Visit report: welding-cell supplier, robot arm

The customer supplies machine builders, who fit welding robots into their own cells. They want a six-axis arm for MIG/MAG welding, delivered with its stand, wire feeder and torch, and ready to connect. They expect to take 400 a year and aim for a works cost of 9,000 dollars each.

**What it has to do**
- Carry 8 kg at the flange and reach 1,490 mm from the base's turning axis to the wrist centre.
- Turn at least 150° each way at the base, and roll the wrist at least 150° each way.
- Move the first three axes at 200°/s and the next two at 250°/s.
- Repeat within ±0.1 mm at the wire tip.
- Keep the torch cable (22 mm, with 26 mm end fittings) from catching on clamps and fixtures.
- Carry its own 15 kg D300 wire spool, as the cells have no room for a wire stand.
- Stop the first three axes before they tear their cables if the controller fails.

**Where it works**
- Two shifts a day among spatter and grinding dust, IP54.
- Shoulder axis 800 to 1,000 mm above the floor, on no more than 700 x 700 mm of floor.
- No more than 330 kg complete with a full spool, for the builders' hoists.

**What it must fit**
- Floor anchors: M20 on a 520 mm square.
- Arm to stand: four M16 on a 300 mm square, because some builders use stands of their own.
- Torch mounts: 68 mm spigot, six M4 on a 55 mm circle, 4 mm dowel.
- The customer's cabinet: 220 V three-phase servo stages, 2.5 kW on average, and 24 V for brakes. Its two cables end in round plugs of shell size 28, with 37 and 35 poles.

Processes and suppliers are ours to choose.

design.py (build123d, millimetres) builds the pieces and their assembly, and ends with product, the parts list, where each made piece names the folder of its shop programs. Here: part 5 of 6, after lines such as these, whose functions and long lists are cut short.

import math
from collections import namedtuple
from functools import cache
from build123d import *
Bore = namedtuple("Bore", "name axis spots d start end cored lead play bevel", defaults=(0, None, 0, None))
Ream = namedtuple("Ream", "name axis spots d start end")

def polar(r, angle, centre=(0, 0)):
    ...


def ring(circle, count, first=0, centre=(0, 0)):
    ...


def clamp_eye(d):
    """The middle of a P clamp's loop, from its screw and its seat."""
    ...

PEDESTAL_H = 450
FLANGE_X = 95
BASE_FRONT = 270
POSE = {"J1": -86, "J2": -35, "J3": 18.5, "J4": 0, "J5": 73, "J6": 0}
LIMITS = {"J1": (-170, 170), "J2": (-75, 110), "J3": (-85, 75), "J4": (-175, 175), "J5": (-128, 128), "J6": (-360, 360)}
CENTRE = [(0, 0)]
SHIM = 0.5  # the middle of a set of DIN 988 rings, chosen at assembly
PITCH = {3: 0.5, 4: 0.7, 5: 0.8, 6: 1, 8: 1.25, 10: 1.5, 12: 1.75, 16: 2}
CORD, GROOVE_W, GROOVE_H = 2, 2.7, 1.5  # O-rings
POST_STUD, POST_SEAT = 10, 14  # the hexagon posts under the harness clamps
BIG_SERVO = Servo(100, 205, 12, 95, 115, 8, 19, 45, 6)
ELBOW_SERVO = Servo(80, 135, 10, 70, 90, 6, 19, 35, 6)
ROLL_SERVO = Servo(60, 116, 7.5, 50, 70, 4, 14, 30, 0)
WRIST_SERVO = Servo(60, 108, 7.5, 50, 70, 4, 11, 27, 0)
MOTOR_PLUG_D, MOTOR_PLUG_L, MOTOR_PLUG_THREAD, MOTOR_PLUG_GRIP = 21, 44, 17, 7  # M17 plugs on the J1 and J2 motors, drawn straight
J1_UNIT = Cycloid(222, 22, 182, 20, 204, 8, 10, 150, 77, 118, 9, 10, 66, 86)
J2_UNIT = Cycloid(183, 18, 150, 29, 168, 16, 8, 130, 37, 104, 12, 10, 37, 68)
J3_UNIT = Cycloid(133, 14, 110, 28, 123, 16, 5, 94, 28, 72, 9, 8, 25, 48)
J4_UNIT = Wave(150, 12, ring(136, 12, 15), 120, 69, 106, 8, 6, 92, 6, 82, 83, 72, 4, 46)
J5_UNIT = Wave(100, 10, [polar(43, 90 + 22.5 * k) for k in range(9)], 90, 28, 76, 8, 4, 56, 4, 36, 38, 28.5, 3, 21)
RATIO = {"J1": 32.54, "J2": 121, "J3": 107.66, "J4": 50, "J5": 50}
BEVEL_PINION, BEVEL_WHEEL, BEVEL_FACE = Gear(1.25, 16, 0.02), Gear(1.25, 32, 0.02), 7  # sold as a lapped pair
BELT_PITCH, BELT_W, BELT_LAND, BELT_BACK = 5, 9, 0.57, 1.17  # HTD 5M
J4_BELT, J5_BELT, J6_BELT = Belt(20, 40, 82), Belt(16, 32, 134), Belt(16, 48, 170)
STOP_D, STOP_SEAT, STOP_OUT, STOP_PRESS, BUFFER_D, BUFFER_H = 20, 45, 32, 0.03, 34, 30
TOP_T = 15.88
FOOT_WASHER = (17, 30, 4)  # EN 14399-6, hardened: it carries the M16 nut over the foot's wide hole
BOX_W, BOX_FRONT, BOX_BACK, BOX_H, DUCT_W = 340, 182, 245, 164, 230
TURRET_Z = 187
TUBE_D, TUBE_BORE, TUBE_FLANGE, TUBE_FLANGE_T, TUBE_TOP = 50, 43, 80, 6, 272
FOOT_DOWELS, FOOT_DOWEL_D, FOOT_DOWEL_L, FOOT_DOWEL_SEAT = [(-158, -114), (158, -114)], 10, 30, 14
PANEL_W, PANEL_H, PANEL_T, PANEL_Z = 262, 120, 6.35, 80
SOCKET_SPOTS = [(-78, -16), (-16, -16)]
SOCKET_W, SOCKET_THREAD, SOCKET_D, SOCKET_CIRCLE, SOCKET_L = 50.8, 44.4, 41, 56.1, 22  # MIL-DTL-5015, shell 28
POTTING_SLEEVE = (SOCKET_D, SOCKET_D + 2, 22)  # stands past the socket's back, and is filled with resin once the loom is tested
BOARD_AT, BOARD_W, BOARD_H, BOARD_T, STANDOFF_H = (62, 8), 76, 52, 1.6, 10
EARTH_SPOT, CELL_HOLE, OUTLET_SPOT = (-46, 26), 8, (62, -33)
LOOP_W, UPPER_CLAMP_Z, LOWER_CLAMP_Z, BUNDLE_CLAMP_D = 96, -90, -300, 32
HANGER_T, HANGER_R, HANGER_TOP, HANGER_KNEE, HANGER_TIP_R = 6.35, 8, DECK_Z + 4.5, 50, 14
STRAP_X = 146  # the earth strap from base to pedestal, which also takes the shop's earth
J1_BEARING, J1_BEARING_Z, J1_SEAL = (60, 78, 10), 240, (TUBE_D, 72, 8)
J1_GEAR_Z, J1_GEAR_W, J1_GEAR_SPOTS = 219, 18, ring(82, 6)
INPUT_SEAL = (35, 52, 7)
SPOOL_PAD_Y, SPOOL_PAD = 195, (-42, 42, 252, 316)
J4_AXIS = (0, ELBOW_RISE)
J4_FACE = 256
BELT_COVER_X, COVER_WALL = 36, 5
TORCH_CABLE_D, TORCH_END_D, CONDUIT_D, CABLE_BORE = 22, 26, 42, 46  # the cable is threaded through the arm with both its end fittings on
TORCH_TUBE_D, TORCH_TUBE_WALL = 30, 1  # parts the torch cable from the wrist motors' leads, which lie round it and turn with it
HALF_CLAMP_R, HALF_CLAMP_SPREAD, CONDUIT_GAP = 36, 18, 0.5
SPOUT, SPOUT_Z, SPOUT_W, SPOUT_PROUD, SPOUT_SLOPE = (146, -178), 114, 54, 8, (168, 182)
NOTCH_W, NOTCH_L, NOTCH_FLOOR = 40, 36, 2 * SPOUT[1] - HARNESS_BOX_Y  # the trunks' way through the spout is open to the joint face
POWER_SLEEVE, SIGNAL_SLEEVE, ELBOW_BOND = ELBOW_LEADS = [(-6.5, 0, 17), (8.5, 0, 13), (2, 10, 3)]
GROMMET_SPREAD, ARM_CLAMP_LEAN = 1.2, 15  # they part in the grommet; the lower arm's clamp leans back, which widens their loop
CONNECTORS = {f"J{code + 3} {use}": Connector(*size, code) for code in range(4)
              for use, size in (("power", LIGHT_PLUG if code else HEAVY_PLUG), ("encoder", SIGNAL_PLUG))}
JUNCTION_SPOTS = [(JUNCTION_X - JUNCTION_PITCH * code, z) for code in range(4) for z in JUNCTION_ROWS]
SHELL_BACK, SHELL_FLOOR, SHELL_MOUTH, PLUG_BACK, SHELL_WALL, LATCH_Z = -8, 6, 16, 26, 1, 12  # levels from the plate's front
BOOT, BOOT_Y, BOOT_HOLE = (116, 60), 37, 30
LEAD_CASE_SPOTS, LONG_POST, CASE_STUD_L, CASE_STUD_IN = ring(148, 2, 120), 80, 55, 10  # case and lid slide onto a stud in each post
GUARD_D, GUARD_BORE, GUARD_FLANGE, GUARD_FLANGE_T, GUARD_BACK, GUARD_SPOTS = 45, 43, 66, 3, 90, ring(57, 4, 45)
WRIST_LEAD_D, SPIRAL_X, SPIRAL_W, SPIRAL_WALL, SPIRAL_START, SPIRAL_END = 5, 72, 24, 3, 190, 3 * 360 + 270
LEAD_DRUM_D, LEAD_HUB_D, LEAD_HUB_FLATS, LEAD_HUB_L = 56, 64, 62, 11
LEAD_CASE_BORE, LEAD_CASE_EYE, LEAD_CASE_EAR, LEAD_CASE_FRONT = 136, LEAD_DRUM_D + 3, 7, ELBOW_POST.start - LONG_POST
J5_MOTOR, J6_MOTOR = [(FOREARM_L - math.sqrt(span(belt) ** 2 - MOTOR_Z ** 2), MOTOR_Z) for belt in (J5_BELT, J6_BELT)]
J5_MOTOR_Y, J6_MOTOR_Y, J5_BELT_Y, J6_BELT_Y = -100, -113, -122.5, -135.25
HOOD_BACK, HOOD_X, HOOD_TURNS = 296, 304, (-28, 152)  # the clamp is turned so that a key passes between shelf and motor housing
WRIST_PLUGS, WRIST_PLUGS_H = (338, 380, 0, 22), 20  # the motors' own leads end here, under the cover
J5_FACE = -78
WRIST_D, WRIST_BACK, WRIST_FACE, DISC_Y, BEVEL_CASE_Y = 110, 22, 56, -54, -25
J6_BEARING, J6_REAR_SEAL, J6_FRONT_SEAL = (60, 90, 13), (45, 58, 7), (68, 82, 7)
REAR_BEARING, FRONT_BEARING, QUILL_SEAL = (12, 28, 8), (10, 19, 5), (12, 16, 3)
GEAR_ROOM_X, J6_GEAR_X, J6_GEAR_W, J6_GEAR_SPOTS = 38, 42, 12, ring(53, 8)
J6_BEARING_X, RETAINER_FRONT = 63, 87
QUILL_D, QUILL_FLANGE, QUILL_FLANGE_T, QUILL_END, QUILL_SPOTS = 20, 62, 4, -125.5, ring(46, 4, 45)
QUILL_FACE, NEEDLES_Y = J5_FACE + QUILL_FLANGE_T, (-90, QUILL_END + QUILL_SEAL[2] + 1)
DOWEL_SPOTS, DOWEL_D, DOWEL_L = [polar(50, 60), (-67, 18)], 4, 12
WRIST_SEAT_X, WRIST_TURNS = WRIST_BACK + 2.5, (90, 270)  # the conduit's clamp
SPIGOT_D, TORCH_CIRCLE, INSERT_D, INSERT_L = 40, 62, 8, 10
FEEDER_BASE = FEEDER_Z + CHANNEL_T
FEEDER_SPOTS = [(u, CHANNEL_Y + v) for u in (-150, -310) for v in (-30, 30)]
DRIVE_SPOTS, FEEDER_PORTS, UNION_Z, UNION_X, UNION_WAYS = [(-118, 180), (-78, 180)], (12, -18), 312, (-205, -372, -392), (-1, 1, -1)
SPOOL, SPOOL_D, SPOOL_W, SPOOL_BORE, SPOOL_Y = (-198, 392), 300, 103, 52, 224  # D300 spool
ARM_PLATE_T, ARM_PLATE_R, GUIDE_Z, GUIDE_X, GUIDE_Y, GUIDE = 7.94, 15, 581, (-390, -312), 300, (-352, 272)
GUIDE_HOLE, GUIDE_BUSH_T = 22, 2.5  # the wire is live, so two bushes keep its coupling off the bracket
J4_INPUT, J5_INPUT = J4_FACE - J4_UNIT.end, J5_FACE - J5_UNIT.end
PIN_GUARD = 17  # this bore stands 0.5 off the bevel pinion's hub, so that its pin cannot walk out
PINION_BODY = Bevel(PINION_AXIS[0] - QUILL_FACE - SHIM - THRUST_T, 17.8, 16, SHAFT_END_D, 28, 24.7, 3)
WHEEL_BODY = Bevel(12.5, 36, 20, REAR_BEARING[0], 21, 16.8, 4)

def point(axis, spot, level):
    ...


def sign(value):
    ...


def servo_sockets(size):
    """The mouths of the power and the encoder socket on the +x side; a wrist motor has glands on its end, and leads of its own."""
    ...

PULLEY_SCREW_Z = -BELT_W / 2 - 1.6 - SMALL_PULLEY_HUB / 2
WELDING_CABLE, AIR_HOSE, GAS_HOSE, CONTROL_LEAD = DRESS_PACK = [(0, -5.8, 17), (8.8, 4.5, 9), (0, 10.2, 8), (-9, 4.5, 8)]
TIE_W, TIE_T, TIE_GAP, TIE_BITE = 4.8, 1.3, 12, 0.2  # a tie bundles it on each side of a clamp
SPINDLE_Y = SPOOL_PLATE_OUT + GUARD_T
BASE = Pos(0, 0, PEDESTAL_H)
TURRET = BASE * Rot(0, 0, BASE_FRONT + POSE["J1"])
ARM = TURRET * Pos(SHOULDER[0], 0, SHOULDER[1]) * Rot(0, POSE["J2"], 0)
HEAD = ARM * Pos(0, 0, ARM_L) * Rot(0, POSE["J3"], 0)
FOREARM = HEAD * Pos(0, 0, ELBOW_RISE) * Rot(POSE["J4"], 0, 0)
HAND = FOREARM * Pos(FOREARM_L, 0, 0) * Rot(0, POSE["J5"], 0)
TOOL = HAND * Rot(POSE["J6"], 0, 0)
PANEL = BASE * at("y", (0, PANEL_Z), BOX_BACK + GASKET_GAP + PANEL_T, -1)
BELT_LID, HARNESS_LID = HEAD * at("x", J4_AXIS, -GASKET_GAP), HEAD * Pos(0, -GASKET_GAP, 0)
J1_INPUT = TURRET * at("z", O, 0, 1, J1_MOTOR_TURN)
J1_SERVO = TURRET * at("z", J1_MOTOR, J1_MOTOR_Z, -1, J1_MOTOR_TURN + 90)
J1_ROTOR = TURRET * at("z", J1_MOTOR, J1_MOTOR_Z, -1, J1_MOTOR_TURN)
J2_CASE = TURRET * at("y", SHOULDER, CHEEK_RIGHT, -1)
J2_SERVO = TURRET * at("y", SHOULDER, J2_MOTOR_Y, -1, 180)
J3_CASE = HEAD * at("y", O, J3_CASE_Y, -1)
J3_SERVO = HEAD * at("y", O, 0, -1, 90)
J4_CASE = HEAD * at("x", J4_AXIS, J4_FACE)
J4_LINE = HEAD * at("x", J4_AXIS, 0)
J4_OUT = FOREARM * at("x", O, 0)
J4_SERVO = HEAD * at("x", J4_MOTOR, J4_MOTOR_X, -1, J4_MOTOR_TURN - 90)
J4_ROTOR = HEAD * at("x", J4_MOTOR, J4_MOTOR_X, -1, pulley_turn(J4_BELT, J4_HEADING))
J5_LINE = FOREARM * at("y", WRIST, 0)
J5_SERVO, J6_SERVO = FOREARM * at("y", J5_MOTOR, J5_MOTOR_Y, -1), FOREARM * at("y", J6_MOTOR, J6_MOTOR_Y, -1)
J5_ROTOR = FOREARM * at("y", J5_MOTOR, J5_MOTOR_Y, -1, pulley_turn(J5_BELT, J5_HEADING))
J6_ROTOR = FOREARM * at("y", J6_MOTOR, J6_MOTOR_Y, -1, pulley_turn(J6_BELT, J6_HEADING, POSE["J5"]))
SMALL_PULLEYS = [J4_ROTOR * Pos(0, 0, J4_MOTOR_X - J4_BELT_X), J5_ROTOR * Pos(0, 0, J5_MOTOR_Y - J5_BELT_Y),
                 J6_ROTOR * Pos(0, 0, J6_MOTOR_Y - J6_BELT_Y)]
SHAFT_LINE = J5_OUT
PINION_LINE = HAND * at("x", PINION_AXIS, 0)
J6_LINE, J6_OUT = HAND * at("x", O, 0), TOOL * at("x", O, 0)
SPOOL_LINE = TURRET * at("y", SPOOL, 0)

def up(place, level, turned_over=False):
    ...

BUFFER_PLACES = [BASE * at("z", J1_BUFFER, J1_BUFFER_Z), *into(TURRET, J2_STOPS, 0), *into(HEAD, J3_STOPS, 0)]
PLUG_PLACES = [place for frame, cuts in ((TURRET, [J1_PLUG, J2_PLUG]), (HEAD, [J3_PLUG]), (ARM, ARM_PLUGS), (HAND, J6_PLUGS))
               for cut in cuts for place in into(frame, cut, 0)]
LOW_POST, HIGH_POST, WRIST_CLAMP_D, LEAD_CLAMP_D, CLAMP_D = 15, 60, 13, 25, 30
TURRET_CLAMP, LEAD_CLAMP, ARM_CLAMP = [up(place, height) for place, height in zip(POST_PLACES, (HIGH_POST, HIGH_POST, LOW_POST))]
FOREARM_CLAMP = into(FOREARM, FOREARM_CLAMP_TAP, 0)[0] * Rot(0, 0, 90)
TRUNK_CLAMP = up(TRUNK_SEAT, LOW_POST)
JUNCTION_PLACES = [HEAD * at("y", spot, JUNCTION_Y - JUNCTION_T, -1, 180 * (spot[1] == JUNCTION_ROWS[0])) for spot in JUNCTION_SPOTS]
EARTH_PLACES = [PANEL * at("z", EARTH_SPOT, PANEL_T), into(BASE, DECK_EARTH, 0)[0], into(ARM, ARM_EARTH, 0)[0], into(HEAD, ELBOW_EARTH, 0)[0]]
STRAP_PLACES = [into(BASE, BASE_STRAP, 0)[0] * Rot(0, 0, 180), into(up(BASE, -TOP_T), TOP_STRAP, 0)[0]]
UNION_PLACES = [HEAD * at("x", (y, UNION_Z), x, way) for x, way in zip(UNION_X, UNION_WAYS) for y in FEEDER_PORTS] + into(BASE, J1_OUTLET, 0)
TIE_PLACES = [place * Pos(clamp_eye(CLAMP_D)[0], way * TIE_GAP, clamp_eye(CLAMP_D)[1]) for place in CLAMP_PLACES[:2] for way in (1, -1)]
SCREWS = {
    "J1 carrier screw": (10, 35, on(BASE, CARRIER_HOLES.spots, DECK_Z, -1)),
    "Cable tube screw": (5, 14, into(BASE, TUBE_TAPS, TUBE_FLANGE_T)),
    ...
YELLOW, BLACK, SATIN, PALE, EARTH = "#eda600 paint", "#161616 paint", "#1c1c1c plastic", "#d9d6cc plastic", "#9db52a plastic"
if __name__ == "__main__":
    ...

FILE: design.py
    X, Y, Z, BACK, RIGHT, DOWN = (1, 0, 0), (0, 1, 0), (0, 0, 1), (-1, 0, 0), (0, -1, 0), (0, 0, -1)

    def where(place, *spot):
        return [round(v, 4) for v in (place * Pos(*spot)).position]

    def toward(place, way):
        return [round(v, 7) for v in (place * Pos(*way)).position - place.position]

    def made(name, material, finish, **more):
        return {name: {"folder": name.lower().replace(" ", "_"), "material": material, "finish": finish, **more}}

    def bought(name, finish, material, grams=None, threads=None, **more):
        return {"bought": name, "finish": finish, "material": material, **({"grams": grams} if grams else {}),
                **({"threads": threads} if threads else {}), **more}

    def thread(d, start, end, male=False, pitch=None):
        return {"male": male, "d": d, "pitch": pitch or PITCH[d], "from": list(start), "to": list(end)}

    def tapped(spots, d, start, end, male=False, pitch=None):
        return [thread(d, (*spot, start), (*spot, end), male, pitch) for spot in spots]

    def radial(d, level, start, end):
        return [thread(d, (start, 0, level), (end, 0, level))]

    def servo(name, size, rating, grams):
        unit = f"AC servo motor {size.frame} frame, 220 V, {rating}, with 24 V brake, thermistor and absolute encoder"
        sockets = [thread(MOTOR_PLUG_THREAD, where(mouth, 0, 0, 0), where(mouth, 0, 0, -MOTOR_PLUG_GRIP - 2), True, 1)
                   for mouth in servo_sockets(size) if size == BIG_SERVO]
        return {f"{name} stator": bought(unit, BLACK, "aluminium", round(0.75 * grams), sockets),
                f"{name} rotor": bought(unit, "steel", "steel", round(0.25 * grams), size.key and tapped(CENTRE, 6, size.reach, size.reach - 16))}

    def cycloid(joint, size, unit, grams, third, threads=None):
        return {f"{joint} reducer case": bought(unit, YELLOW, "steel", round(0.42 * grams)),
                f"{joint} reducer carrier": bought(unit, "steel", "steel", round(0.53 * grams),
                                                   tapped(ring(size.out_circle, size.out_count), size.out_screw, size.face, size.face - 2 * size.out_screw)),
                f"{joint} reducer {third}": bought(unit, "steel", "steel", round(0.05 * grams), threads),
                f"{joint} case O-ring": {"bought": f"ORING {size.spigot - 2 * GROOVE_H:g}x{CORD}"},
                f"{joint} carrier O-ring": {"bought": f"ORING {size.ring}x{CORD}"}}

    def wave(joint, size, unit, grams, threads):
        return {f"{joint} reducer housing": bought(unit, "steel", "steel", round(0.63 * grams),
                tapped(ring(size.circle, size.count, 22.5), size.screw, -size.length, 2.2 * size.screw - size.length)),
                f"{joint} reducer output": bought(unit, "steel", "steel", round(0.27 * grams), threads),
                f"{joint} reducer input shaft": bought(unit, "steel", "steel", round(0.1 * grams),
                                                       tapped(ring(size.in_circle, 6), size.in_screw, -size.end, -size.length - size.nose - 0.3))}

    def bearing(name, unit, grams=(None, None)):
        return {f"{name} {side} ring": bought(unit, "steel", "steel", weight) for side, weight in zip(("inner", "outer"), grams)}

    def lip_seal(size):
        return bought("rotary shaft seal {} x {} x {}, type A, nbr".format(*size), "black rubber", "rubber NBR")

    def timing_belt(belt):
        return bought(f"timing belt round-tooth 5 mm, HTD {belt.teeth * BELT_PITCH}-5M-{BELT_W}", "black rubber", "rubber", flexible=True)

    def motor_pulley(belt, motor):
        return bought(f"timing pulley HTD 5M, {belt.small} teeth, bore {motor.shaft}, flanged", "aluminium", "aluminium", None,
                      radial(4, PULLEY_SCREW_Z, motor.shaft / 2, motor.shaft / 2 + 5.5))

    def bevel_gear(gear, body):
        return bought(f"bevel gear module {gear.module}, {gear.teeth} teeth, bore {body.bore}, case-hardened, lapped with its mate, with pin hole",
                      "steel", "steel")

    def connector(kind, size):
        return bought(f"{kind} with crimp contacts, {size.poles} poles at {size.pitch} pitch, {size.volts} V {size.amps} A, keyed, "
                      f"coding {'ABCD'[size.code]}", PALE if size.poles == 6 else SATIN, "PA6")

    def shim(bore, d):
        return bought(f"shim ring {bore} x {d} x {SHIM}, steel, DIN 988", "steel", "steel")

    def each(name, *numbers):
        """Copies by their numbers; without numbers, all the screws of that name or the only copy."""
        return [f"{name}-{k}" for k in numbers or range(1, len(SCREWS[name][2]) + 1 if name in SCREWS else 2)]

    def every(*names):
        return [copy for name in names for copy in each(name)]

    def under(name):
        """The washers under all screws of a name."""
        screw = next(key for key in SCREWS if key.startswith(f"{name} screw"))
        return [copy.replace(screw, f"{name} washer") for copy in each(screw)]

    def put(copies, place=None, way=None, travel=60):
        return {"put": copies, **({"from": toward(place, way), "travel": travel} if way else {})}

    def fit(name, steps, place, way, travel):
        """A group that is built on the bench and then brought to its place."""
        return [{"group": name, "steps": steps}, put([f"@{name}"], place, way, travel)]

    def hinge(name, on_body, moves, place, way, **more):
        limits = {"range": [end - POSE[name] for end in LIMITS[name]]} if name in LIMITS else {}
        return {"name": name, "type": "hinge", "on": on_body, "moves": moves, "at": where(place, 0, 0, 0), "axis": toward(place, way), **limits,
                **more}

    def belt_motor(k, motor, plate, pulley, place, travel):
        """Motor k of the three on its plate, with its pulley; the endless belt goes over the small pulley first, then onto the unflanged large one."""
        steps = [put([f"{motor[0]} stator-{motor[1]}", f"{motor[0]} rotor-{motor[1]}"]), put([plate], place, Z),
                 put(each("Belt motor screw", *range(4 * k - 3, 4 * k + 1)), place, DOWN, 130),
                 put([pulley], place, Z), put(each("Pulley set screw, thread lock", k), SMALL_PULLEYS[k - 1], X, 20)]
        return [*fit(f"J{k + 3} motor", steps, place, Z, travel),
                *[put(each(name, 2 * k - 1, 2 * k), place, Z) for name in ("Motor plate washer", "Motor plate screw")],
                {"put": [f"J{k + 3} belt-1"], "in_place": "wound"}]  # the plate is slid inward for this, and then out to tension the belt

    def plugs(*numbers):
        return [put(each(name, k), PLUG_PLACES[k - 1], Z) for k in numbers for name in ("Sealing ring", "Grease plug")]

    def earth(kind, k, place):
        return [put(each(f"{kind} {name}", k), place, Z, 30) for name in ("lock washer", "lug", "screw")]

    def stops(*numbers):
        return [put([copy], BUFFER_PLACES[k - 1], Z, 70) for k in numbers for copy in (STOP_PINS[k - 1], f"Stop buffer-{k}")]

    def clamp_on(post, clamp, screw, place):
        return [put([copy], place, Z, 70) for copy in (post, clamp, f"Clamp screw-{screw}")]

    def cable(d, finish, *runs):
        """A run is a body, a frame, points in it and perhaps their heading; without one, the cable heads between a point's neighbours."""
        stops = [(body, Vector(where(frame, *p)), way and Vector(toward(frame, *way))) for body, frame, points, *way in runs for p in points]
        legs = [(b[1] - a[1]).normalized() for a, b in zip(stops, stops[1:])]
        headings = [(stop[2] if isinstance(stop[2], Vector) else a + b).normalized() for stop, a, b in zip(stops, legs[:1] + legs, legs + legs[-1:])]
        return {"d": d, "finish": finish, "through": [[stop[0], [round(v, 1) for v in stop[1]], [round(v, 3) for v in way]]
                for stop, way in zip(stops, headings)]}

    def close_features(cuts):
        """Bored seats are H7, milled ones JS8 about their play; dowel and zero holes, and the seats that space gears, also keep a close position."""
        spacing = {"pinion bearing seat": 0.03, "J6 bearing seat": 0.03, "J1 motor pilot": 0.05, "centre gear bearing seat": 0.05}
        seats = [cut for cut in cuts if isinstance(cut, Bore) and cut.lead is not None and abs(cut.end - cut.start) > 2]
        places = [(cut, cut.lead + 1.5 * sign(cut.end - cut.start), {"d": cut.d + cut.play, "size": "JS8"} if cut.play else {}) for cut in seats]
        places += [(cut, (cut.start + cut.end) / 2, {} if cut.d == STOP_D else {"position": 0.03 if cut.spots == DOWEL_SPOTS else 0.05})
                   for cut in cuts if isinstance(cut, Ream)]
        return [{"at": [round(v, 2) for v in point(cut.axis, spot, level)], "d": cut.d, "size": "H7", **more,
                 **({"position": spacing[cut.name]} if cut.name in spacing else {})} for cut, level, more in places for spot in cut.spots]

    def rings(name, k=1):
        return [f"{name} inner ring-{k}", f"{name} outer ring-{k}"]

    def move(seconds, steady=False, **angles):
        return {"move": {name: angle - POSE[name] for name, angle in angles.items()}, "seconds": seconds, **({"steady": True} if steady else {})}

    FOUR = (1, 2, 3, 4)
    STOP_PINS = each("Stop pin", 1, 2, 3) + each("J3 stop pin", 1, 2)
    SOCKETS, PLUGS = [[f"{name} {half}-1" for name in CONNECTORS] for half in ("socket", "plug")]
    BRIGHT = ("Torch mount screw", "Earth screw", "Strap screw", "Gauge screw")
    NEEDLE_NAME = "drawn cup needle bearing HK1210, 12 x 16 x 10"
    TORCH_NAME = "robot MIG torch 350 A, 22 degree neck, with shock sensor"
    FEEDER_NAME = "wire feeder 24 V 80 W, with encoder and gas valve"
    HUB_NAME = "spool hub 50 with drag brake, M16 stud"
    SPOOL_NAME = "D300 spool with 15 kg of 1.2 mm welding wire"

    # Supply, all from the cabinet through the two sockets on the connector plate:
    #   motor rail, 220 V three-phase from six servo stages: J1 and J2 12 A (36 peak), J3 6 A (18), J4 2.8 A (8.4), J5 and J6 1.5 A (4.5);
    #   each stage limits its motor's current, and the cabinet holds the breaker; each motor's thermistor is read by its own encoder
    #   brake rail, 24 V 3.5 A, one switched output for each brake, by a pair of cores in that motor's power lead
    #   encoder rail, 5 V 1 A, one serial input for each encoder; 3.6 V 1 mA from the battery board keeps their turn counts
    #   power socket, 12 A a pole at the peaks: 18 poles for J1 and J2 (three a phase), 6 for J3 (two), 9 for J4 to J6, 2 for earth
    #   signal socket: 4 poles for each encoder, 7 for the brakes, 4 for screens
    #   power leads: 4 x 1.5 + 2 x 0.5 mm2 for J1 and J2, 4 x 0.75 + 2 x 0.34 for J3, 4 x 0.34 + 2 x 0.14 for J4 to J6
    #   earth: lugs on connector plate, base, lower arm and elbow, a 16 mm2 strap to the pedestal, and each motor's earth core for its own link
    #   the stop buttons on cabinet and pendant open two contactors in the motor rail and cut the brake rail
    #   J1 and J2 have cables of their own; J3 to J6 share a power trunk and a signal trunk as far as the harness box,
    #   where each trunk ends in four tails, one plug for each axis: three phases, earth and brake pair; or supply, data, battery and screen
    #   the loom is built and tested on the connector plate, and pulled in by its plugs, one after another and the largest first;
    #   its clamps are closed after that, and its grommets and spatter sleeves are split
    #   all of it is polyurethane robot cable, rated for 360 degrees of twist a metre each way; it is clamped untwisted, with J1 and J4 at zero
    #   the dress pack on the arm's outside brings the feeder its welding current (350 A), its control lead (24 V 3.5 A, encoder, valve and
    #   shock sensor), shielding gas (blue) and blow-out air (red); the torch cable carries these and the wire on to the torch
    def socket_end(servo, size, k, lead):
        place = servo * servo_sockets(size)[k]
        return place, [(0, 0, lead), (0, 0, 0)]

    def clamped(body, place, d, u, v, way):
        """Through a P clamp, off its middle by u and v."""
        return body, place, [(clamp_eye(d)[0] + u, 0, clamp_eye(d)[1] + v)], (0, way, 0)

    def from_base(k, x, y):
        """From socket k, down the hanger, round the loop and up the J1 axis to x, y on the turret; with J1 at zero it rises straight."""
        u, v, _ = (Rot(0, 0, BASE_FRONT) * Pos(x, y)).position
        twist = math.radians(POSE["J1"]) / (TUBE_TOP - LOWER_CLAMP_Z)
        return [("base", PANEL, [(SOCKET_SPOTS[k][0] + u, SOCKET_SPOTS[k][1] + v, SOCKET_L)], Z),
                ("base", BASE, [(u, LOOP_W - v, z) for z in (-TOP_T, UPPER_CLAMP_Z)], DOWN),
                *[("base", BASE, [(u, *polar(LOOP_W / 2 - v, -angle, (LOOP_W / 2, LOWER_CLAMP_Z - HANGER_TIP_R)))], (0, *polar(1, -angle - 90)))
                  for angle in range(0, 181, 45)],
                ("base", BASE, [(u, v, LOWER_CLAMP_Z)], (-v * twist, u * twist, 1)), ("turret", TURRET, [(x, y, TUBE_TOP)], (-y * twist, x * twist, 1))]

    def to_main_motor(k, finish, x, y, side, servo, points):
        """Power (k = 0) or encoder lead of J1 or J2."""
        return cable((11, 6)[k], finish, *from_base(k, x, y), clamped("turret", LEAD_CLAMP, LEAD_CLAMP_D, side * (5.6, 3.2)[k], (-3, 7.2)[k], 1),
                     ("turret", TURRET, points), ("turret", servo * servo_sockets(BIG_SERVO)[k], [(0, 0, MOTOR_PLUG_L)], DOWN))

    def shoulder_loop(s):
        """From the turret's clamp into the lower arm, off the loop's middle by s."""
        return [("turret", TURRET, [(62, -180 + s, 314), (140, -212 + s, 326)]),
                ("lower arm", ARM, [(0, -220 + s, -70), (20, -218 + s, -4), (-2 + s, -183, 52), (-28 + s, -167, 118)])]

    def elbow_loop(s, out=0):
        """From the lower arm's window, through the spout, to the clamp in the harness box."""
        return [("lower arm", ARM, [(-56 + s, -190 + out, 500)]),
                ("elbow", HEAD, [point("y", polar(s, -lean, spot), y + out)
                                 for spot, y, lean in (((-30, -52), -240, 20), ((34, 4), -244, 57), ((116, 42), -204, 45))]),
                ("elbow", HARNESS_LID, [(SPOUT[0] + GROMMET_SPREAD * s, SPOUT[1] + out, SPOUT_Z - 4)], Z),
                clamped("elbow", TRUNK_CLAMP, CLAMP_D, -s, -out, -1)]

    def trunk(k, d, x, y):
        s = TRUNK_SIDES[k]
        return cable(d, PALE, *from_base(k, x, y), clamped("turret", TURRET_CLAMP, CLAMP_D, -s, 0, 1), *shoulder_loop(s),
                     ("lower arm", ARM, [(-44 + s, -164, 215), (-36 + s, -162, 350)]), clamped("lower arm", ARM_CLAMP, CLAMP_D, -s, 0, -1),
                     *elbow_loop(s))

    def trunk_tail(k, size):
        """From its trunk's end to plug k; the encoders' tails rise behind the power tails."""
        (x, z), s, (u, v) = JUNCTION_SPOTS[k], TRUNK_SIDES[k % 2], polar(0.8 * size.lead, (45, -45, -135, 135)[size.code])
        behind = [((SPOUT[0] + s + u + x) / 2, SPOUT[1] - 9 + v, z - 32)] * (k % 2)
        return cable(size.lead, "black rubber", clamped("elbow", TRUNK_CLAMP, CLAMP_D, -s - u, -v, -1), ("elbow", HEAD, behind),
                     ("elbow", JUNCTION_PLACES[k], [(0, 0, PLUG_BACK)], DOWN))

    def from_junction(k):
        return "elbow", JUNCTION_PLACES[k], [(0, 0, SHELL_BACK)], DOWN

    def lug_end(body, place, screw, way=1):
        """The mouth of an earth lug, leaving it (way 1) or entering it."""
        return body, place, [(0, -3.4 * screw, 1 + screw / 2)], (0, -way, 0)

    def through_boot(k, points, servo, size):
        (u, v), (x, z) = polar(5.6, 45 + 90 * k), JUNCTION_SPOTS[k]
        return cable(5.5 if k else 8, "black rubber", from_junction(k),
                     ("elbow", HEAD, [(x - 3, -92, z - 10 - 8 * (k % 2)), (155 - 8 * k, -58, 165), (BOOT[0] + 14 + u, -20 + v, 96),
                                      (BOOT[0] + u, 18, BOOT[1] + v), (BOOT[0] + u, 48, BOOT[1] + v), *points]),
                     ("elbow", *socket_end(servo, size, k % 2, 22 if k > 1 else 16)))

    def round_j4(body, x, r, angle, climb=0, spread=0):
        """A point of a lead that runs round the J4 axis; it climbs forward by an angle, and spreads outward by a slope."""
        frame = {"elbow": J4_LINE, "forearm": J4_OUT}[body] * Rot(0, 0, angle)
        return body, frame, [(r, 0, x)], (spread, *polar(1, climb))

    def to_wrist_plugs(k):
        """From the junction, by the spiral to the drum, and from there with the forearm, between guard tube and torch tube, to the plug block."""
        outer, inner, bore = (LEAD_CASE_BORE - WRIST_LEAD_D) / 2, (LEAD_DRUM_D + WRIST_LEAD_D) / 2, (GUARD_BORE + TORCH_TUBE_D) / 4
        x, sweep, steps, lie = SPIRAL_X + (1.5 - k) * WRIST_LEAD_D, SPIRAL_END - SPIRAL_START, 26, 156 + 16 * k
        entry, leave = [r + k * WRIST_LEAD_D for r in (20, 30)]  # the radii of its fixed bends into the case and into the bore
        spread = math.log(inner / outer) / math.radians(sweep)
        (y, z), (u, v) = polar(bore, lie), polar(3.6, 135 + 90 * (0, 3, 1, 2)[k])
        return cable(WRIST_LEAD_D, "black rubber", from_junction((6, 4, 7, 5)[k]),
                     round_j4("elbow", x + entry, outer + 5, SPIRAL_START - 5 - math.degrees(entry / outer), -80, -0.6),
                     round_j4("elbow", x, outer, SPIRAL_START - 5),
                     *[round_j4("elbow" if n < steps / 2 else "forearm", x, outer * (inner / outer) ** (n / steps), SPIRAL_START + sweep * n / steps, 0,
                                spread * (0 < n < steps)) for n in range(steps + 1)],
                     round_j4("forearm", x, inner, SPIRAL_END + 25), round_j4("forearm", x, (inner + bore) / 2, SPIRAL_END + 80, 0, -0.39),
                     *[round_j4("forearm", x + leave - polar(leave, climb)[0], bore, lie - math.degrees((leave - polar(leave, climb)[1]) / bore), climb)
                       for climb in (0, 20, 45, 90)],
                     ("forearm", FOREARM, [(J4_FACE + 13, y, z)], X), ("forearm", FOREARM, [(287, -35, z), (287 + v, -80, z + 3)], RIGHT),
                     clamped("forearm", FOREARM_CLAMP, WRIST_CLAMP_D, u, -v, -1),
                     ("forearm", FOREARM, [(WRIST_PLUGS[0], J5_MOTOR_Y - 9 + v, 9 + u)], X))

    def wrist_motor_lead(k, servo, z):
        """A motor's own lead, long enough to reach its plug with the motor drawn out; it comes forward between the two motors."""
        gland, between = servo * servo_sockets(WRIST_SERVO)[k % 2], (J5_MOTOR[0] + J6_MOTOR[0]) / 2
        x, y, top = (FOREARM.inverse() * gland).position
        return cable(5, "black rubber", ("forearm", gland, [(0, 0, 0)], Z),
                     ("forearm", FOREARM, [((x + between) / 2, y + 17, (top + z) / 2)], (between - x, 0, z - top)),
                     ("forearm", FOREARM, [(between, y, z), (between, -98, z)], RIGHT),
                     ("forearm", FOREARM, [(365 + 6 * (k % 2), -112 - 5.5 * (k // 2), level) for level in (34, WRIST_PLUGS[3])], DOWN))

    def dress_pack(u, v, d, finish, points):
        """Straight through each of its two clamps from tie to tie, off their middle by u and v."""
        return cable(d, finish, ("base", BASE,
                                 [(-260 - u, 760, d / 2 - PEDESTAL_H), (-250 - u, 560, -370 + v), (-235 - u, 440, -80), (-150 - u, 370 + v, 150)]),
                     ("turret", TURRET, [(20 - u, -305 - v, 290)]),
                     ("lower arm", ARM, [(-60 - u, -256 - v, 80)]), *[("lower arm", place, [(u, 0, v)], (0, -1, 0)) for place in TIE_PLACES],
                     ("lower arm", ARM, [(-88 - u, -246 - v, 450)]), ("elbow", HEAD, points))

    TRUNK_SIDES = POWER_SLEEVE[0], SIGNAL_SLEEVE[0]  # of the power and the signal trunk, off the middle of their clamps
    TORCH_ARCH = [(HOOD_X + CONDUIT_GAP, 0, 0), (365, 0, 0), (428, 0, 10), (486, 0, 52), (542, 0, 82), (594, 0, 78), (636, 0, 46)]
    BOARD_TOP, COUPLING_Z = PANEL_T + STANDOFF_H + BOARD_T, GUIDE_Z + GUIDE_BUSH_T
    CABLES = [
        to_main_motor(0, "black rubber", -3.5, 5.5, 1, J1_SERVO, [(-146, 62, 350), (-128, 118, 416)]),
        to_main_motor(1, "black rubber", 1, 13, 1, J1_SERVO, [(-130, 44, 368), (-118, 92, 426)]),
        to_main_motor(0, PALE, -10, -3.5, -1, J2_SERVO, [(-146, 62, 324), (-88, 150, 356), (0, 184, 408)]),
        to_main_motor(1, PALE, -12, 5, -1, J2_SERVO, [(-154, 54, 338), (-96, 160, 376), (0, 190, 436)]),
        trunk(0, 16, 3, -7.5), trunk(1, 12, 8, 6), *[trunk_tail(k, size) for k, size in enumerate(CONNECTORS.values())],
        # the sleeves round the trunks' two open loops
        cable(CLAMP_D, PALE, clamped("turret", TURRET_CLAMP, CLAMP_D, 0, 0, 1), *shoulder_loop(0)),
        *[cable(d, PALE, clamped("lower arm", ARM_CLAMP, CLAMP_D, -s, -out, -1), *elbow_loop(s, out)) for s, out, d in (POWER_SLEEVE, SIGNAL_SLEEVE)],
        *[through_boot(k, [(88, 68 + 8 * k, BOOT[1]), (48 - 12 * k, 110, 90)], J3_SERVO, ELBOW_SERVO) for k in (0, 1)],
        *[through_boot(k, [(BOOT[0] + 6 * k - 15, 68, 88), (150, 84 + 4 * k, 106), (214, 100 + 5 * k, 104)], J4_SERVO, ROLL_SERVO) for k in (2, 3)],
        *[to_wrist_plugs(k) for k in range(4)],
        *[wrist_motor_lead(k, servo, z) for k, (servo, z) in enumerate(((J5_SERVO, 52), (J5_SERVO, 58), (J6_SERVO, 70), (J6_SERVO, 64)))],
        cable(3, "red plastic", ("base", PANEL, [(*BOARD_AT, 0), (*BOARD_AT, PANEL_T + STANDOFF_H)])),
        cable(4, "black rubber", ("base", PANEL,
                                  [(BOARD_AT[0] - 24, BOARD_AT[1], BOARD_TOP + 9), (BOARD_AT[0] - 36, BOARD_AT[1] - 4, 45), (SOCKET_SPOTS[1][0] + 24, -8, 44),
                                   (SOCKET_SPOTS[1][0] + 14, SOCKET_SPOTS[1][1], SOCKET_L)])),
        cable(3, EARTH, ("base", PANEL,
                                     [(SOCKET_SPOTS[0][0] + 13, SOCKET_SPOTS[0][1] + 6, SOCKET_L), (SOCKET_SPOTS[0][0] + 19, -13, 36), (EARTH_SPOT[0], -14, 27),
                                      (EARTH_SPOT[0], -3, 12), (EARTH_SPOT[0], EARTH_SPOT[1] - 17, PANEL_T + 3.5)])),
        cable(3, EARTH, ("base", PANEL, [(SOCKET_SPOTS[0][0] - 12, SOCKET_SPOTS[0][1] + 6, SOCKET_L)], Z),
              ("base", BASE, [(-82, 150, 74)]), lug_end("base", EARTH_PLACES[1], 5, -1)),
        cable(ELBOW_BOND[2], EARTH, lug_end("lower arm", EARTH_PLACES[2], 5), ("lower arm", ARM, [(-43, -135, 417)], DOWN),
              ("lower arm", ARM, [(-38, -144, 406)], RIGHT), clamped("lower arm", ARM_CLAMP, CLAMP_D, -ELBOW_BOND[0], -ELBOW_BOND[1], -1),
              *elbow_loop(*ELBOW_BOND[:2]), lug_end("elbow", EARTH_PLACES[3], 5, -1)),
        cable(7, EARTH, lug_end("base", STRAP_PLACES[0], 8), ("base", BASE, [(STRAP_X, BOX_BACK + 22, -4)], DOWN),
              ("base", BASE, [(STRAP_X, BOX_BACK, -26)], RIGHT), lug_end("base", STRAP_PLACES[1], 8, -1)),
        cable(8, "clear", ("base", UNION_PLACES[-1], [(0, 0, 22)], Z), ("base", BASE, [(44, 36, 36), (OUTLET_SPOT[0], 150, 42)]),
              ("base", PANEL, [(*OUTLET_SPOT, 22)], DOWN)),  # J1's grease hose
        dress_pack(*WELDING_CABLE, "black rubber", [(-50, -262, -20), (-90, -225, 110), (-150, -130, 190), (-160, -58, 200)]),
        dress_pack(*CONTROL_LEAD, "black rubber", [(-36, -270, -16), (-70, -228, 130), (-106, -140, 240), (-112, -70, 263), (-112, -38, 263)]),
        dress_pack(*GAS_HOSE, "#2a4fa8 plastic",
                   [(-150, -190, 10), (-326, -80, 72), (-466, -60, 132), (-576, -50, 213), (-606, -35, 292), (-515, -20, 326),
                    (UNION_X[2] - 22, FEEDER_PORTS[1], UNION_Z)]),
        dress_pack(*AIR_HOSE, "#d8405a plastic",
                   [(-140, -170, -30), (-321, -60, 15), (-472, -50, 76), (-579, -30, 175), (-612, -10, 280), (-525, 8, 324),
                    (UNION_X[2] - 22, FEEDER_PORTS[0], UNION_Z)]),
        *[cable(12, "#e2a0cf plastic", ("elbow", HEAD,
                                        [(UNION_X[0] - 22, y, UNION_Z), (-248, y, 308), (-292, y, 288), (-334, y, 308), (UNION_X[1] + 22, y, UNION_Z)]))
          for y in FEEDER_PORTS],
        cable(1.2, "copper", ("turret", TURRET, [(SPOOL[0] - 142, GUIDE[1], SPOOL[1] + 10), (*GUIDE, COUPLING_Z - 22)])),  # the coppered steel welding wire
        # the wire conduit is 2 m long, and spans 1.65 m at the end of J2's and J3's ranges
        cable(12, "black rubber", ("turret", TURRET, [(*GUIDE, COUPLING_Z + 106)], Z),
              ("turret", TURRET, [(-370, 284, 782), (-440, 300, 873), (-546, 316, 942), (-760, 350, 1000), (-1060, 360, 1010), (-1270, 250, 985),
                                  (-1290, 90, 955), (-1130, 5, 935)]),
              ("elbow", HEAD, [(-640, 0, 176), (-475, -26, 162), (-386, -30, 160)])),
        cable(TORCH_CABLE_D, "black rubber", ("elbow", HEAD, [(x, *J4_AXIS) for x in (-40, BELT_COVER_X, 150)]),
              ("forearm", FOREARM, [(J4_FACE, 0, 0), *TORCH_ARCH]),
              ("wrist", HAND, [(WRIST_BACK, 0, 0)], X), ("torch", TOOL, [(FLANGE_X, 0, 0), (150, 0, 0)])),
        # corrugated polyurethane robot conduit, nominal width 36
        cable(CONDUIT_D, "#141414 plastic", ("forearm", FOREARM, TORCH_ARCH), ("wrist", HAND, [(WRIST_SEAT_X - CONDUIT_GAP, 0, 0)], X)),
    ]

    product = {
        "name": "Six-axis arc welding robot arm",
        "yearly": 400,
        "pieces": {
            **made("Floor plate", "mild steel S235", BLACK), **made("Column", "mild steel S235", BLACK),
            **made("Gusset", "mild steel S235", BLACK), **made("Top plate", "mild steel S235", BLACK),
            **made("Base", "ductile iron", YELLOW), **made("Turret", "ductile iron", YELLOW),
            # the foundry quenches and ages these four to T6 before they are machined
            **made("Lower arm", "aluminium A356", YELLOW), **made("Elbow housing", "aluminium A356", YELLOW),
            **made("Forearm", "aluminium A356", YELLOW), **made("Wrist housing", "aluminium A356", YELLOW),
            **made("Belt cover", "aluminium A356", YELLOW), **made("Harness cover", "aluminium A356", YELLOW),
            **made("Forearm cover", "aluminium A356", YELLOW),
            **made("Connector plate", "mild steel S235", "zinc steel"), **made("Motor plate", "mild steel S235", "zinc steel"),
            **made("J4 motor plate", "mild steel S235", "zinc steel"), **made("Junction plate", "steel DC01", "zinc steel"),
            **made("Belt cover gasket", "rubber NBR", "black rubber"), **made("Harness cover gasket", "rubber NBR", "black rubber"),
            **made("Forearm cover gasket", "rubber NBR", "black rubber"), **made("Connector plate gasket", "rubber NBR", "black rubber"),
            **made("Feeder bracket", "structural steel S355", BLACK), **made("Spool bracket", "structural steel S355", BLACK),
            **made("Battery board", "FR4", "green plastic"),
            **made("J1 cable tube", "steel C45", "steel"),
            **made("J1 centre gear", "alloy steel 42CrMo4", "steel"), **made("J1 pinion", "case-hardening steel 16MnCr5", "steel"),
            **made("J6 pinion shaft", "case-hardening steel 16MnCr5", "steel"), **made("J6 gear", "alloy steel 42CrMo4", "steel"),
            **made("J4 pulley", "aluminium 6061-T6", "aluminium"), **made("J5 pulley", "aluminium 6061-T6", "aluminium"),
            **made("J6 pulley", "aluminium 7075-T6", "aluminium"),
            **made("J4 guard tube", "aluminium 6061-T6", "aluminium"), **made("Guide bush", "phenolic laminate", "#4a3222 plastic"),
            **made("Torch cable tube", "stainless steel 304", "steel"), **made("Conduit clamp", "aluminium 6061-T6", "black anodised aluminium"),
            **made("Loom hanger", "mild steel S235", "zinc steel"),
            **made("Lead drum", "acetal (POM)", PALE), **made("Lead case", "acetal (POM)", PALE), **made("Lead case lid", "acetal (POM)", PALE),
            **made("Rear tube bush", "acetal (POM)", SATIN), **made("Front tube bush", "acetal (POM)", SATIN),
            **made("Stop pin", "alloy steel 42CrMo4", "blackened steel"), **made("J3 stop pin", "structural steel S355", "blackened steel"),
            **made("Quill", "steel C45", "steel"), **made("J6 transfer shaft", "case-hardening steel 16MnCr5", "steel"),
            **made("J6 bearing housing", "aluminium 6061-T6", YELLOW), **made("J6 retainer", "aluminium 6061-T6", YELLOW),
            **made("Tool flange", "alloy steel 42CrMo4", "steel"), **made("Torch mount", "phenolic laminate", BLACK),
            **servo("Main motor", BIG_SERVO, "2 kW 6.37 N m", 6800), **servo("J3 motor", ELBOW_SERVO, "1 kW 3.18 N m", 3300),
            **servo("J4 motor", ROLL_SERVO, "400 W 1.27 N m", 1700), **servo("Wrist motor", WRIST_SERVO, "200 W 0.64 N m", 1300),
            **cycloid("J1", J1_UNIT, f"cycloidal reducer, hollow unit 50C, {RATIO['J1']} to 1, 490 N m, with main bearings", 14600, "input sleeve",
                      tapped(J1_GEAR_SPOTS, 5, J1_GEAR_Z, J1_GEAR_Z - 11)),
            **cycloid("J2", J2_UNIT, f"cycloidal reducer, unit 60N, {RATIO['J2']} to 1, 600 N m, with main bearings", 8900, "input gear"),
            **cycloid("J3", J3_UNIT, f"cycloidal reducer, unit 25N, {RATIO['J3']} to 1, 245 N m, with main bearings", 3800, "input gear"),
            **wave("J4", J4_UNIT, "strain wave reducer, unit with hollow shaft, size 32, ratio 50, 76 N m", 4400, tapped(GUARD_SPOTS, 3, 0, -8)),
            **wave("J5", J5_UNIT, "strain wave reducer, flat unit with hollow shaft, size 20, ratio 50, 25 N m", 1100,
                   tapped(QUILL_SPOTS, 3, 0, -8) + tapped(J5_UNIT.out_spots, 4, 0, -J5_UNIT.thick)),
            **bearing("Centre gear bearing", "BEARING 6812"), **bearing("Rear bearing", "BEARING 6001"), **bearing("Front bearing", "BEARING 6800"),
            "Needle bearing cup": bought(NEEDLE_NAME, "steel", "case-hardened sheet steel", 2.53),
            "Needle bearing needles": bought(NEEDLE_NAME, "steel", "bearing steel 100Cr6", 2.07),
            "Thrust washer": bought("thrust washer 16.2 x 24 x 1, sintered bronze", "bronze", "sintered bronze"),
            "Pulley thrust washer": bought("thrust washer 12.2 x 20 x 1, sintered bronze with PTFE, runs dry", "bronze", "sintered bronze"),
            "Bevel pinion shim": shim(PIN_GUARD, 24), "Pulley shim": shim(12, 18), "Rear bearing shim": shim(20, 28), "Front bearing shim": shim(13, 19),
            **bearing("J6 bearing", "crossed roller bearing 60 x 90 x 13, split outer ring, 24.3 kN", (127, 173)),
            "Cable tube seal": lip_seal(J1_SEAL), "Input seal": lip_seal(INPUT_SEAL), "J6 rear seal": lip_seal(J6_REAR_SEAL),
            "J6 front seal": lip_seal(J6_FRONT_SEAL),
            "Quill seal": bought("lip seal for needle bearings G {} x {} x {}, nbr".format(*QUILL_SEAL), "black rubber", "rubber NBR"),
            "Cable tube O-ring": {"bought": f"ORING {TUBE_D - 2 * GROOVE_H:g}x{CORD}"},
            "J4 belt": timing_belt(J4_BELT), "J5 belt": timing_belt(J5_BELT), "J6 belt": timing_belt(J6_BELT),
            "J4 motor pulley": motor_pulley(J4_BELT, ROLL_SERVO), "Wrist motor pulley": motor_pulley(J5_BELT, WRIST_SERVO),
            "Bevel pinion": bevel_gear(BEVEL_PINION, PINION_BODY), "Bevel wheel": bevel_gear(BEVEL_WHEEL, WHEEL_BODY),
            **{name: {"bought": f"ISO4762 M{d}x{length}", "finish": "zinc steel" if name in BRIGHT else "blackened steel"}
               for name, (d, length, places) in SCREWS.items()},
            "Pulley set screw, thread lock": {"bought": "ISO4026 M4x5"},
            "Bevel pinion pin": bought("slotted spring pin ISO 8752 3 x 16, heavy duty, 6.32 kN", "steel", "spring steel", flexible=True),
            "Bevel wheel pin": bought("slotted spring pin ISO 8752 4 x 20, heavy duty, 11.24 kN", "steel", "spring steel", flexible=True),
            "Blanking screw, thread lock": {"bought": "ISO4026 M8x10"},
            # hardened, 300 HV: they spread the preload to 175 MPa on the casting
            "J2 carrier washer": {"bought": "ISO7089 M10"}, "J3 carrier washer": {"bought": "ISO7089 M8"},
            "Torch mount washer": {"bought": "ISO7089 M4"}, "Torch dowel": {"bought": f"ISO2338 {DOWEL_D}x{DOWEL_L}"},
            "Tube bush washer": {"bought": "ISO7089 M4"}, "Foot dowel": {"bought": f"ISO2338 {FOOT_DOWEL_D}x{FOOT_DOWEL_L}"},
            "Torch insert": bought(f"threaded insert M5, outside M{INSERT_D} x 1, {INSERT_L} long, steel", "zinc steel", "steel", None,
                                   tapped(CENTRE, 5, 0, INSERT_L) + tapped(CENTRE, INSERT_D, 0, INSERT_L, True, 1)),
            "Quill screw, thread lock": {"bought": "ISO10642 M3x10"},
            "Foot bolt": {"bought": "ISO4017 M16x70"}, "Foot nut": {"bought": "ISO4032 M16"},
            "Foot washer": bought("hardened washer EN 14399-6 for M16, {} x {} x {}, 300 HV".format(*FOOT_WASHER), "zinc steel", "steel"),
            "Spindle nut, thread lock": {"bought": "ISO4032 M16"},
            "Coupling nut": bought("thin nut M16", "brass", "brass", None, tapped(CENTRE, 16, 0, 8)),
            "Earth lock washer": bought("serrated lock washer 5.3 x 10", "zinc steel", "steel"),
            "Earth lug": bought("crimp ring terminal 5.3, 2.5 mm2", "copper", "copper"),
            "Strap lock washer": bought("serrated lock washer 8.4 x 15", "zinc steel", "steel"),
            "Strap lug": bought("crimp ring terminal 8.4, 16 mm2", "copper", "copper"),
            "Pinion washer": bought("washer DIN440 6.6 x 22 x 2", "zinc steel", "steel"),
            "Pulley washer": bought("wide washer 3.2 x 15 x 1.2", "zinc steel", "steel"),
            "Wrist dowel": {"bought": f"ISO2338 {DOWEL_D}x{DOWEL_L}"}, "Motor plate washer": {"bought": "ISO7089 M4"},
            "Sealing ring": bought("flat sealing ring DIN 7603 10 x 13.5 x 1, copper, for M10", "copper", "copper"),
            "Pulley key": bought("parallel key DIN6885 A 3 x 3 x 10, steel C45", "steel", "steel"),
            "Grease plug": bought("screw plug DIN908 M10x1, steel, hexagon socket 5", YELLOW, "steel", None,
                                  tapped(CENTRE, 10, 0, -8, True, 1)),
            "Grease outlet": bought("bulkhead hose union M10x1 with cap, for 8 mm hose", "brass", "brass", None, tapped(CENTRE, 10, 0, -8, True, 1)),
            "Stop buffer": bought(f"polyurethane buffer sleeve {STOP_D} x {BUFFER_D} x {BUFFER_H}, 90 Shore A", SATIN, "polyurethane rubber", 22),
            "Power socket": bought("circular flange socket MIL-DTL-5015 28-21, keyed, 37 poles, 500 V 13 A", "#4a5240 paint", "aluminium", 110),
            "Signal socket": bought("circular flange socket MIL-DTL-5015 28-15, keyed, 35 poles, 500 V 13 A", "#4a5240 paint", "aluminium", 110),
            "Potting sleeve": bought("potting sleeve {} x {} x {}, for a round socket's back".format(*POTTING_SLEEVE), SATIN, "PA6"),
            "Battery box": bought("battery box with lid and lithium thionyl chloride cell 3.6 V 8.5 Ah", SATIN, "ABS", 85),
            "Standoff": bought("male-female hexagon standoff M3 x 10 + 6", "brass", "brass", None,
                               tapped(CENTRE, 3, 0, -6, True) + tapped(CENTRE, 3, STANDOFF_H, 3)),
            **{name: bought(f"male-female hexagon standoff M6 x {height} + {POST_STUD}, steel", "zinc steel", "steel", None,
                            tapped(CENTRE, 6, 0, -POST_STUD, True) + tapped(CENTRE, 6, height, height - 12))
               for name, height in (("Arm post", LOW_POST), ("Elbow post", LONG_POST), ("Turret post", HIGH_POST))},
            # a steel band; its rubber lining is drawn as one with it
            **{name: bought(f"rubber-lined P clamp {d}, DIN 3016, for M6", "black rubber", "steel", d)
               for name, d in (("Wrist lead clamp", WRIST_CLAMP_D), ("Lead clamp", LEAD_CLAMP_D), ("Cable clamp", CLAMP_D),
                               ("Bundle clamp", BUNDLE_CLAMP_D))},
            "Harness grommet": bought(f"split cable entry grommet, square, {NOTCH_W} wide, for leads of " + ", ".join(str(d) for u, v, d in ELBOW_LEADS),
                                      "black rubber", "rubber"),
            "Tube grommet": bought(f"split cable grommet {TUBE_BORE}", "black rubber", "rubber"),
            "Battery lead grommet": bought(f"split cable grommet {CELL_HOLE}", "black rubber", "rubber"),
            **{name: bought(f"cable tie 200 x {TIE_W}, black", SATIN, "PA6", flexible=True) for name in ("Cable tie", "Spiral cable tie")},
            "Lead case stud, thread lock": {"bought": f"ROD M6x{CASE_STUD_L}"}, "Lead case washer": {"bought": "ISO7089 M6"},
            "Lead case lock nut": {"bought": "ISO7040 M6"},
            "Cable boot": bought("right-angle cable boot 30", "black rubber", "rubber"),
            "Torch body": bought(TORCH_NAME, "aluminium", "aluminium", 880), "Torch neck": bought(TORCH_NAME, SATIN, "copper", 550),
            "Torch neck nut": bought(TORCH_NAME, SATIN, "aluminium", 120),
            "Torch boot": bought("rubber boot for the torch's shock sensor", "#2c2d30 plastic", "rubber", 100),
            "Torch nozzle": bought(TORCH_NAME, "#8c7448 paint", "brass", 120),
            "Feeder body": bought(FEEDER_NAME, SATIN, "PA6", 5000, tapped(FEEDER_SPOTS, 8, FEEDER_BASE, FEEDER_BASE + 14)
                                  + [thread(5, (x, 20, z), (x, 8, z)) for x, z in DRIVE_SPOTS]
                                  + [thread(10, (x, y, UNION_Z), (x - 9 * way, y, UNION_Z), pitch=1) for x, way in zip(UNION_X, UNION_WAYS)
                                     for y in FEEDER_PORTS]),
            "Feeder drive": bought("wire drive plate with rolls and torch socket", "steel", "steel", 1100),
            "Hose union": bought("hose union M10x1, for 8 mm hose", "brass", "brass", None, tapped(CENTRE, 10, 0, -8, True, 1)),
            **{f"{name} {half}": connector(kind, size) for name, size in CONNECTORS.items()
               for half, kind in (("socket", "snap-in panel socket"), ("plug", "latching plug"))},
            **{f"Motor {use} plug": bought(f"keyed round plug M{MOTOR_PLUG_THREAD}, {rating}", "zinc steel", "zinc", 45,
                                           tapped(CENTRE, MOTOR_PLUG_THREAD, -MOTOR_PLUG_GRIP, 0, False, 1))
               for use, rating in (("power", "7 poles, 630 V 14 A"), ("encoder", "12 poles, 60 V 3 A"))},
            "Wrist plug block": bought("block of four keyed plug pairs, 24 poles, 300 V 8 A", "#3a3d40 plastic", "PA6", 25),
            "Spool spindle": bought(HUB_NAME, "zinc steel", "steel", 650, tapped(CENTRE, 16, SPOOL_PAD_Y - 20, SPINDLE_Y, True)),
            "Spool hub": bought(HUB_NAME, SATIN, "PA6", 260, tapped(CENTRE, 50, SPOOL_Y + SPOOL_W, SPOOL_Y + SPOOL_W + 14, True, 3)),
            "Hub nut": bought("spool hub cap nut M50 x 3", SATIN, "PA6", 45, tapped(CENTRE, 50, 0, 15, False, 3)),
            "Spool": bought(SPOOL_NAME, SATIN, "PS", 700), "Wire coil": bought(SPOOL_NAME, "copper", "steel", 15000),
            "Spool guard": bought("spool guard for D300", "clear", "PC", 600),
            "Conduit coupling": bought("wire conduit quick coupling M16", "brass", "brass", 190, tapped(CENTRE, 16, 0, -22, True)),
        },
        "bodies": {
            "base": ["Base-1"],
            "turret": every("Turret", "J1 reducer case", "J1 case O-ring", "J1 case screw", "Centre gear bearing outer ring", "Cable tube seal",
                            "J1 motor screw", "J2 motor screw", "Input seal",
                            "J2 reducer case", "J2 case O-ring", "J2 case screw", "Spool bracket", "Spool bracket screw, thread lock", "Spool guard",
                            "Spool spindle", "Spindle nut, thread lock", "Conduit coupling", "Coupling nut")
            + each("Grease plug", 1, 2, 3) + each("Sealing ring", 1, 2, 3) + each("Guide bush", 1, 2) + each("Turret post", 1, 2)
            + ["Cable clamp-4", "Lead clamp-1"] + each("Clamp screw", 4, 5) + each("Gauge screw", 3, 4)
            + each("Motor power plug", 1, 2) + each("Motor encoder plug", 1, 2)
            + each("Main motor stator", 1, 2) + each("Stop buffer", 2, 3) + each("Stop pin", 2, 3) + each("Input seal", 3),
            "lower arm": every("Lower arm", "J2 reducer carrier", "J2 carrier O-ring", "J2 carrier screw", "J3 reducer carrier", "J3 carrier O-ring",
                               "J3 carrier screw", "Arm post")
            + each("Cable clamp", 1, 2, 3) + each("Clamp screw", 1, 2, 3) + each("Grease plug", 5, 6) + each("Sealing ring", 5, 6)
            + under("J2 carrier") + under("J3 carrier") + ["Earth lock washer-3", "Earth lug-3", "Earth screw-3"]
            + each("Gauge screw", 1, 2) + each("Cable tie", *FOUR),
            "elbow": every("Elbow housing", "J3 reducer case", "J3 case O-ring", "J3 case screw", "J3 motor stator", "J3 motor screw", "Belt cover",
                           "Belt cover screw", "Harness cover", "Harness cover screw",
                           "Belt cover gasket", "Harness cover gasket", "Rear tube bush", "Cable boot", "Harness grommet", "J4 reducer housing",
                           "J4 housing screw", "J4 motor stator", "J4 belt", "J4 motor plate", "Feeder bracket", "Feeder bracket screw, thread lock",
                           "Feeder screw, thread lock",
                           "Feeder body", "Feeder drive", "Drive plate screw", "Junction plate", "Junction screw", "Lead case", "Lead case lid",
                           "Spiral cable tie", "Tube bush screw, thread lock")
            + [copy for name in ("Elbow post", "Lead case stud, thread lock", "Lead case washer", "Lead case lock nut") for copy in each(name, 1, 2)]
            + SOCKETS + PLUGS + under("Tube bush") + each("Blanking screw, thread lock", *FOUR) + each("Clamp screw", 9)
            + ["Arm post-2", "Cable clamp-5", "Earth lock washer-4", "Earth lug-4", "Earth screw-4"]
            + each("Hose union", *range(1, 7)) + each("Input seal", 2) + each("Grease plug", 4) + each("Sealing ring", 4)
            + each("Motor plate washer", 1, 2) + each("Stop buffer", 4, 5) + each("J3 stop pin", 1, 2) + each("Belt motor screw", *FOUR)
            + each("Motor plate screw", 1, 2),
            "forearm": every("Forearm", "J4 reducer output", "J4 output screw", "J4 guard tube", "Guard tube screw, thread lock", "Forearm cover",
                             "Forearm cover gasket", "Forearm cover screw", "J5 belt", "J6 belt", "J5 reducer housing", "J5 housing screw",
                             "Wrist plug block", "Plug block screw", "Front tube bush", "Torch cable tube", "Lead drum",
                             "Lead drum screw, thread lock", "Wrist lead clamp")
            + ["Spiral cable tie-2", "Clamp screw-8"] + each("Conduit clamp", 3, 4) + each("Conduit clamp screw, thread lock", 5, 6, 7, 8)
            + each("Wrist motor stator", 1, 2) + each("Motor plate", 1, 2) + each("Motor plate washer", 3, 4, 5, 6)
            + each("Belt motor screw", *range(5, 13)) + each("Motor plate screw", 3, 4, 5, 6),
            "wrist": every("Wrist housing", "J5 reducer output", "J5 output screw", "Quill", "J6 bearing housing", "J6 retainer", "Retainer screw",
                           "J6 bearing outer ring", "J6 rear seal", "J6 front seal", "Quill seal", "Bevel pinion shim", "Thrust washer",
                           "Pulley thrust washer", "Rear bearing outer ring", "Rear bearing shim", "Front bearing outer ring", "Front bearing shim")
            + each("Quill screw, thread lock", *FOUR) + each("Needle bearing cup", 1, 2) + each("Wrist dowel", 1, 2)
            + each("Grease plug", 7, 8) + each("Sealing ring", 7, 8) + each("Conduit clamp", 1, 2) + each("Conduit clamp screw, thread lock", *FOUR),
            "torch": every("Tool flange", "J6 gear", "J6 gear screw, thread lock", "J6 bearing inner ring", "Torch mount", "Torch mount screw",
                           "Torch body", "Torch screw", "Torch boot", "Torch neck nut", "Torch neck", "Torch nozzle")
            + under("Torch mount") + each("Torch insert", 1, 2, 3) + each("Torch dowel", 1, 2),
            "J1 input": every("J1 reducer input sleeve", "J1 centre gear", "Centre gear screw, thread lock", "Centre gear bearing inner ring"),
            "J1 rotor": every("Main motor rotor", "J1 pinion", "Pinion washer", "Pinion screw, thread lock"),
            "J2 rotor": ["Main motor rotor-2", "J2 reducer input gear-1", "Input gear screw, thread lock-1"],
            "J3 rotor": ["J3 motor rotor-1", "J3 reducer input gear-1", "Input gear screw, thread lock-2"],
            "J4 input": every("J4 reducer input shaft", "J4 pulley", "J4 pulley screw, thread lock"),
            "J4 rotor": every("J4 motor rotor", "J4 motor pulley", "Pulley set screw, thread lock"),
            "J5 input": every("J5 reducer input shaft", "J5 pulley", "J5 pulley screw, thread lock"),
            "J5 rotor": ["Wrist motor rotor-1", "Wrist motor pulley-1", "Pulley set screw, thread lock-2"],
            "J6 pinion": every("J6 pinion shaft", "Bevel wheel", "Bevel wheel pin", "Rear bearing inner ring", "Front bearing inner ring"),
            "J6 shaft": every("J6 transfer shaft", "Bevel pinion", "Bevel pinion pin", "J6 pulley", "Pulley key", "Pulley washer", "Pulley shim",
                              "J6 pulley screw, thread lock") + each("Needle bearing needles", 1, 2),
            "J6 rotor": ["Wrist motor rotor-2", "Wrist motor pulley-2", "Pulley set screw, thread lock-3"],
            "spool": every("Spool hub", "Spool", "Wire coil", "Hub nut"),
        },

        "joins": [
            ["Column-1", "Floor plate-1", "weld"], ["Top plate-1", "Column-1", "weld"],
            *[[copy, other, "weld"] for copy in each("Gusset", *FOUR) for other in ("Column-1", "Floor plate-1")],
            ["Centre gear bearing inner ring-1", "J1 reducer input sleeve-1", "press"],
            ["Centre gear bearing outer ring-1", "Turret-1", "glue"],  # retaining compound keeps the ring from creeping in its sliding seat
            ["Cable tube seal-1", "Turret-1", "press"],
            ["Input seal-1", "Turret-1", "press"], ["Input seal-2", "Elbow housing-1", "press"], ["Input seal-3", "Turret-1", "press"],
            *[[STOP_PINS[k], other, "press"] for k, seat in enumerate(("Base-1", "Turret-1", "Turret-1", "Elbow housing-1", "Elbow housing-1"))
              for other in (seat, f"Stop buffer-{k + 1}")],
            ["Torch cable tube-1", "Front tube bush-1", "press"], ["Front tube bush-1", "Forearm-1", "press"],
            ["Spiral cable tie-1", "Lead case-1", "tie"], ["Spiral cable tie-2", "Lead drum-1", "tie"], ["Torch boot-1", "Torch body-1", "press"],
            *[[socket, "Junction plate-1", "snap"] for socket in SOCKETS], *[[*pair, "snap"] for pair in zip(PLUGS, SOCKETS)],
            ["Battery lead grommet-1", "Connector plate-1", "press"], ["Cable boot-1", "Elbow housing-1", "press"],
            ["Potting sleeve-1", "Power socket-1", "press"], ["Potting sleeve-2", "Signal socket-1", "press"],
            ["Harness grommet-1", "Harness cover-1", "press"], *[[copy, "J1 cable tube-1", "press"] for copy in each("Tube grommet", 1, 2)],
            *[["Bevel pinion pin-1", other, "press"] for other in ("Bevel pinion-1", "J6 transfer shaft-1")],
            ["Bevel pinion-1", "J6 transfer shaft-1", "glue"],  # retaining compound fills the seat's play, against fretting
            *[["Bevel wheel pin-1", other, "press"] for other in ("Bevel wheel-1", "J6 pinion shaft-1")],
            # seals, dowels and bearing bores grip by their own oversize or tolerance, and are drawn at their nominal sizes
            # the ball bearings' outer rings have the K7 transition fit that their makers ask, less than a full press
            ["Rear bearing outer ring-1", "Wrist housing-1", "press"], ["Front bearing outer ring-1", "J6 bearing housing-1", "press"],
            ["Rear bearing inner ring-1", "J6 pinion shaft-1", "press"],
            ["Front bearing inner ring-1", "J6 pinion shaft-1", "glue"],  # retaining compound, as no anvil reaches the shaft in the closed wrist
            *[[copy, "Quill-1", "press"] for copy in [*each("Needle bearing cup", 1, 2), "Quill seal-1"]],
            *[[copy, "Top plate-1", "press"] for copy in each("Foot dowel", 1, 2)],
            *[[copy, "Torch mount-1", "press"] for copy in each("Torch dowel", 1, 2)],
            *[[copy, "Wrist housing-1", "press"] for copy in each("Wrist dowel", 1, 2)],
            ["J6 rear seal-1", "Wrist housing-1", "press"], ["J6 front seal-1", "J6 retainer-1", "press"],
        ],
        "joints": [
            hinge("J1", "base", "turret", up(BASE, TURRET_Z), Z), hinge("J2", "turret", "lower arm", J2_CASE, DOWN),
            hinge("J3", "lower arm", "elbow", J3_CASE, DOWN),
            hinge("J4", "elbow", "forearm", J4_CASE, Z), hinge("J5", "forearm", "wrist", up(J5_LINE, J5_FACE), Z),
            hinge("J6", "wrist", "torch", up(J6_LINE, J6_BEARING_X), Z),
            hinge("J1 input", "turret", "J1 input", up(J1_INPUT, J1_GEAR_Z), Z), hinge("J1 rotor", "turret", "J1 rotor", J1_ROTOR, DOWN),
            hinge("J2 rotor", "turret", "J2 rotor", J2_SERVO, DOWN), hinge("J3 rotor", "elbow", "J3 rotor", J3_SERVO, DOWN),
            hinge("J4 input", "elbow", "J4 input", up(J4_LINE, J4_INPUT), Z), hinge("J4 rotor", "elbow", "J4 rotor", J4_ROTOR, DOWN),
            hinge("J5 input", "forearm", "J5 input", up(J5_LINE, J5_INPUT), Z), hinge("J5 rotor", "forearm", "J5 rotor", J5_ROTOR, DOWN),
            hinge("J6 pinion", "wrist", "J6 pinion", up(PINION_LINE, J6_GEAR_X), Z),
            hinge("J6 shaft", "wrist", "J6 shaft", up(SHAFT_LINE, NEEDLES_Y[0]), Z),
            hinge("J6 rotor", "forearm", "J6 rotor", J6_ROTOR, DOWN),
            hinge("spool", "turret", "spool", up(SPOOL_LINE, SPOOL_Y), Z, holds_by=["Spool hub-1", "Spool spindle-1"]),
        ],
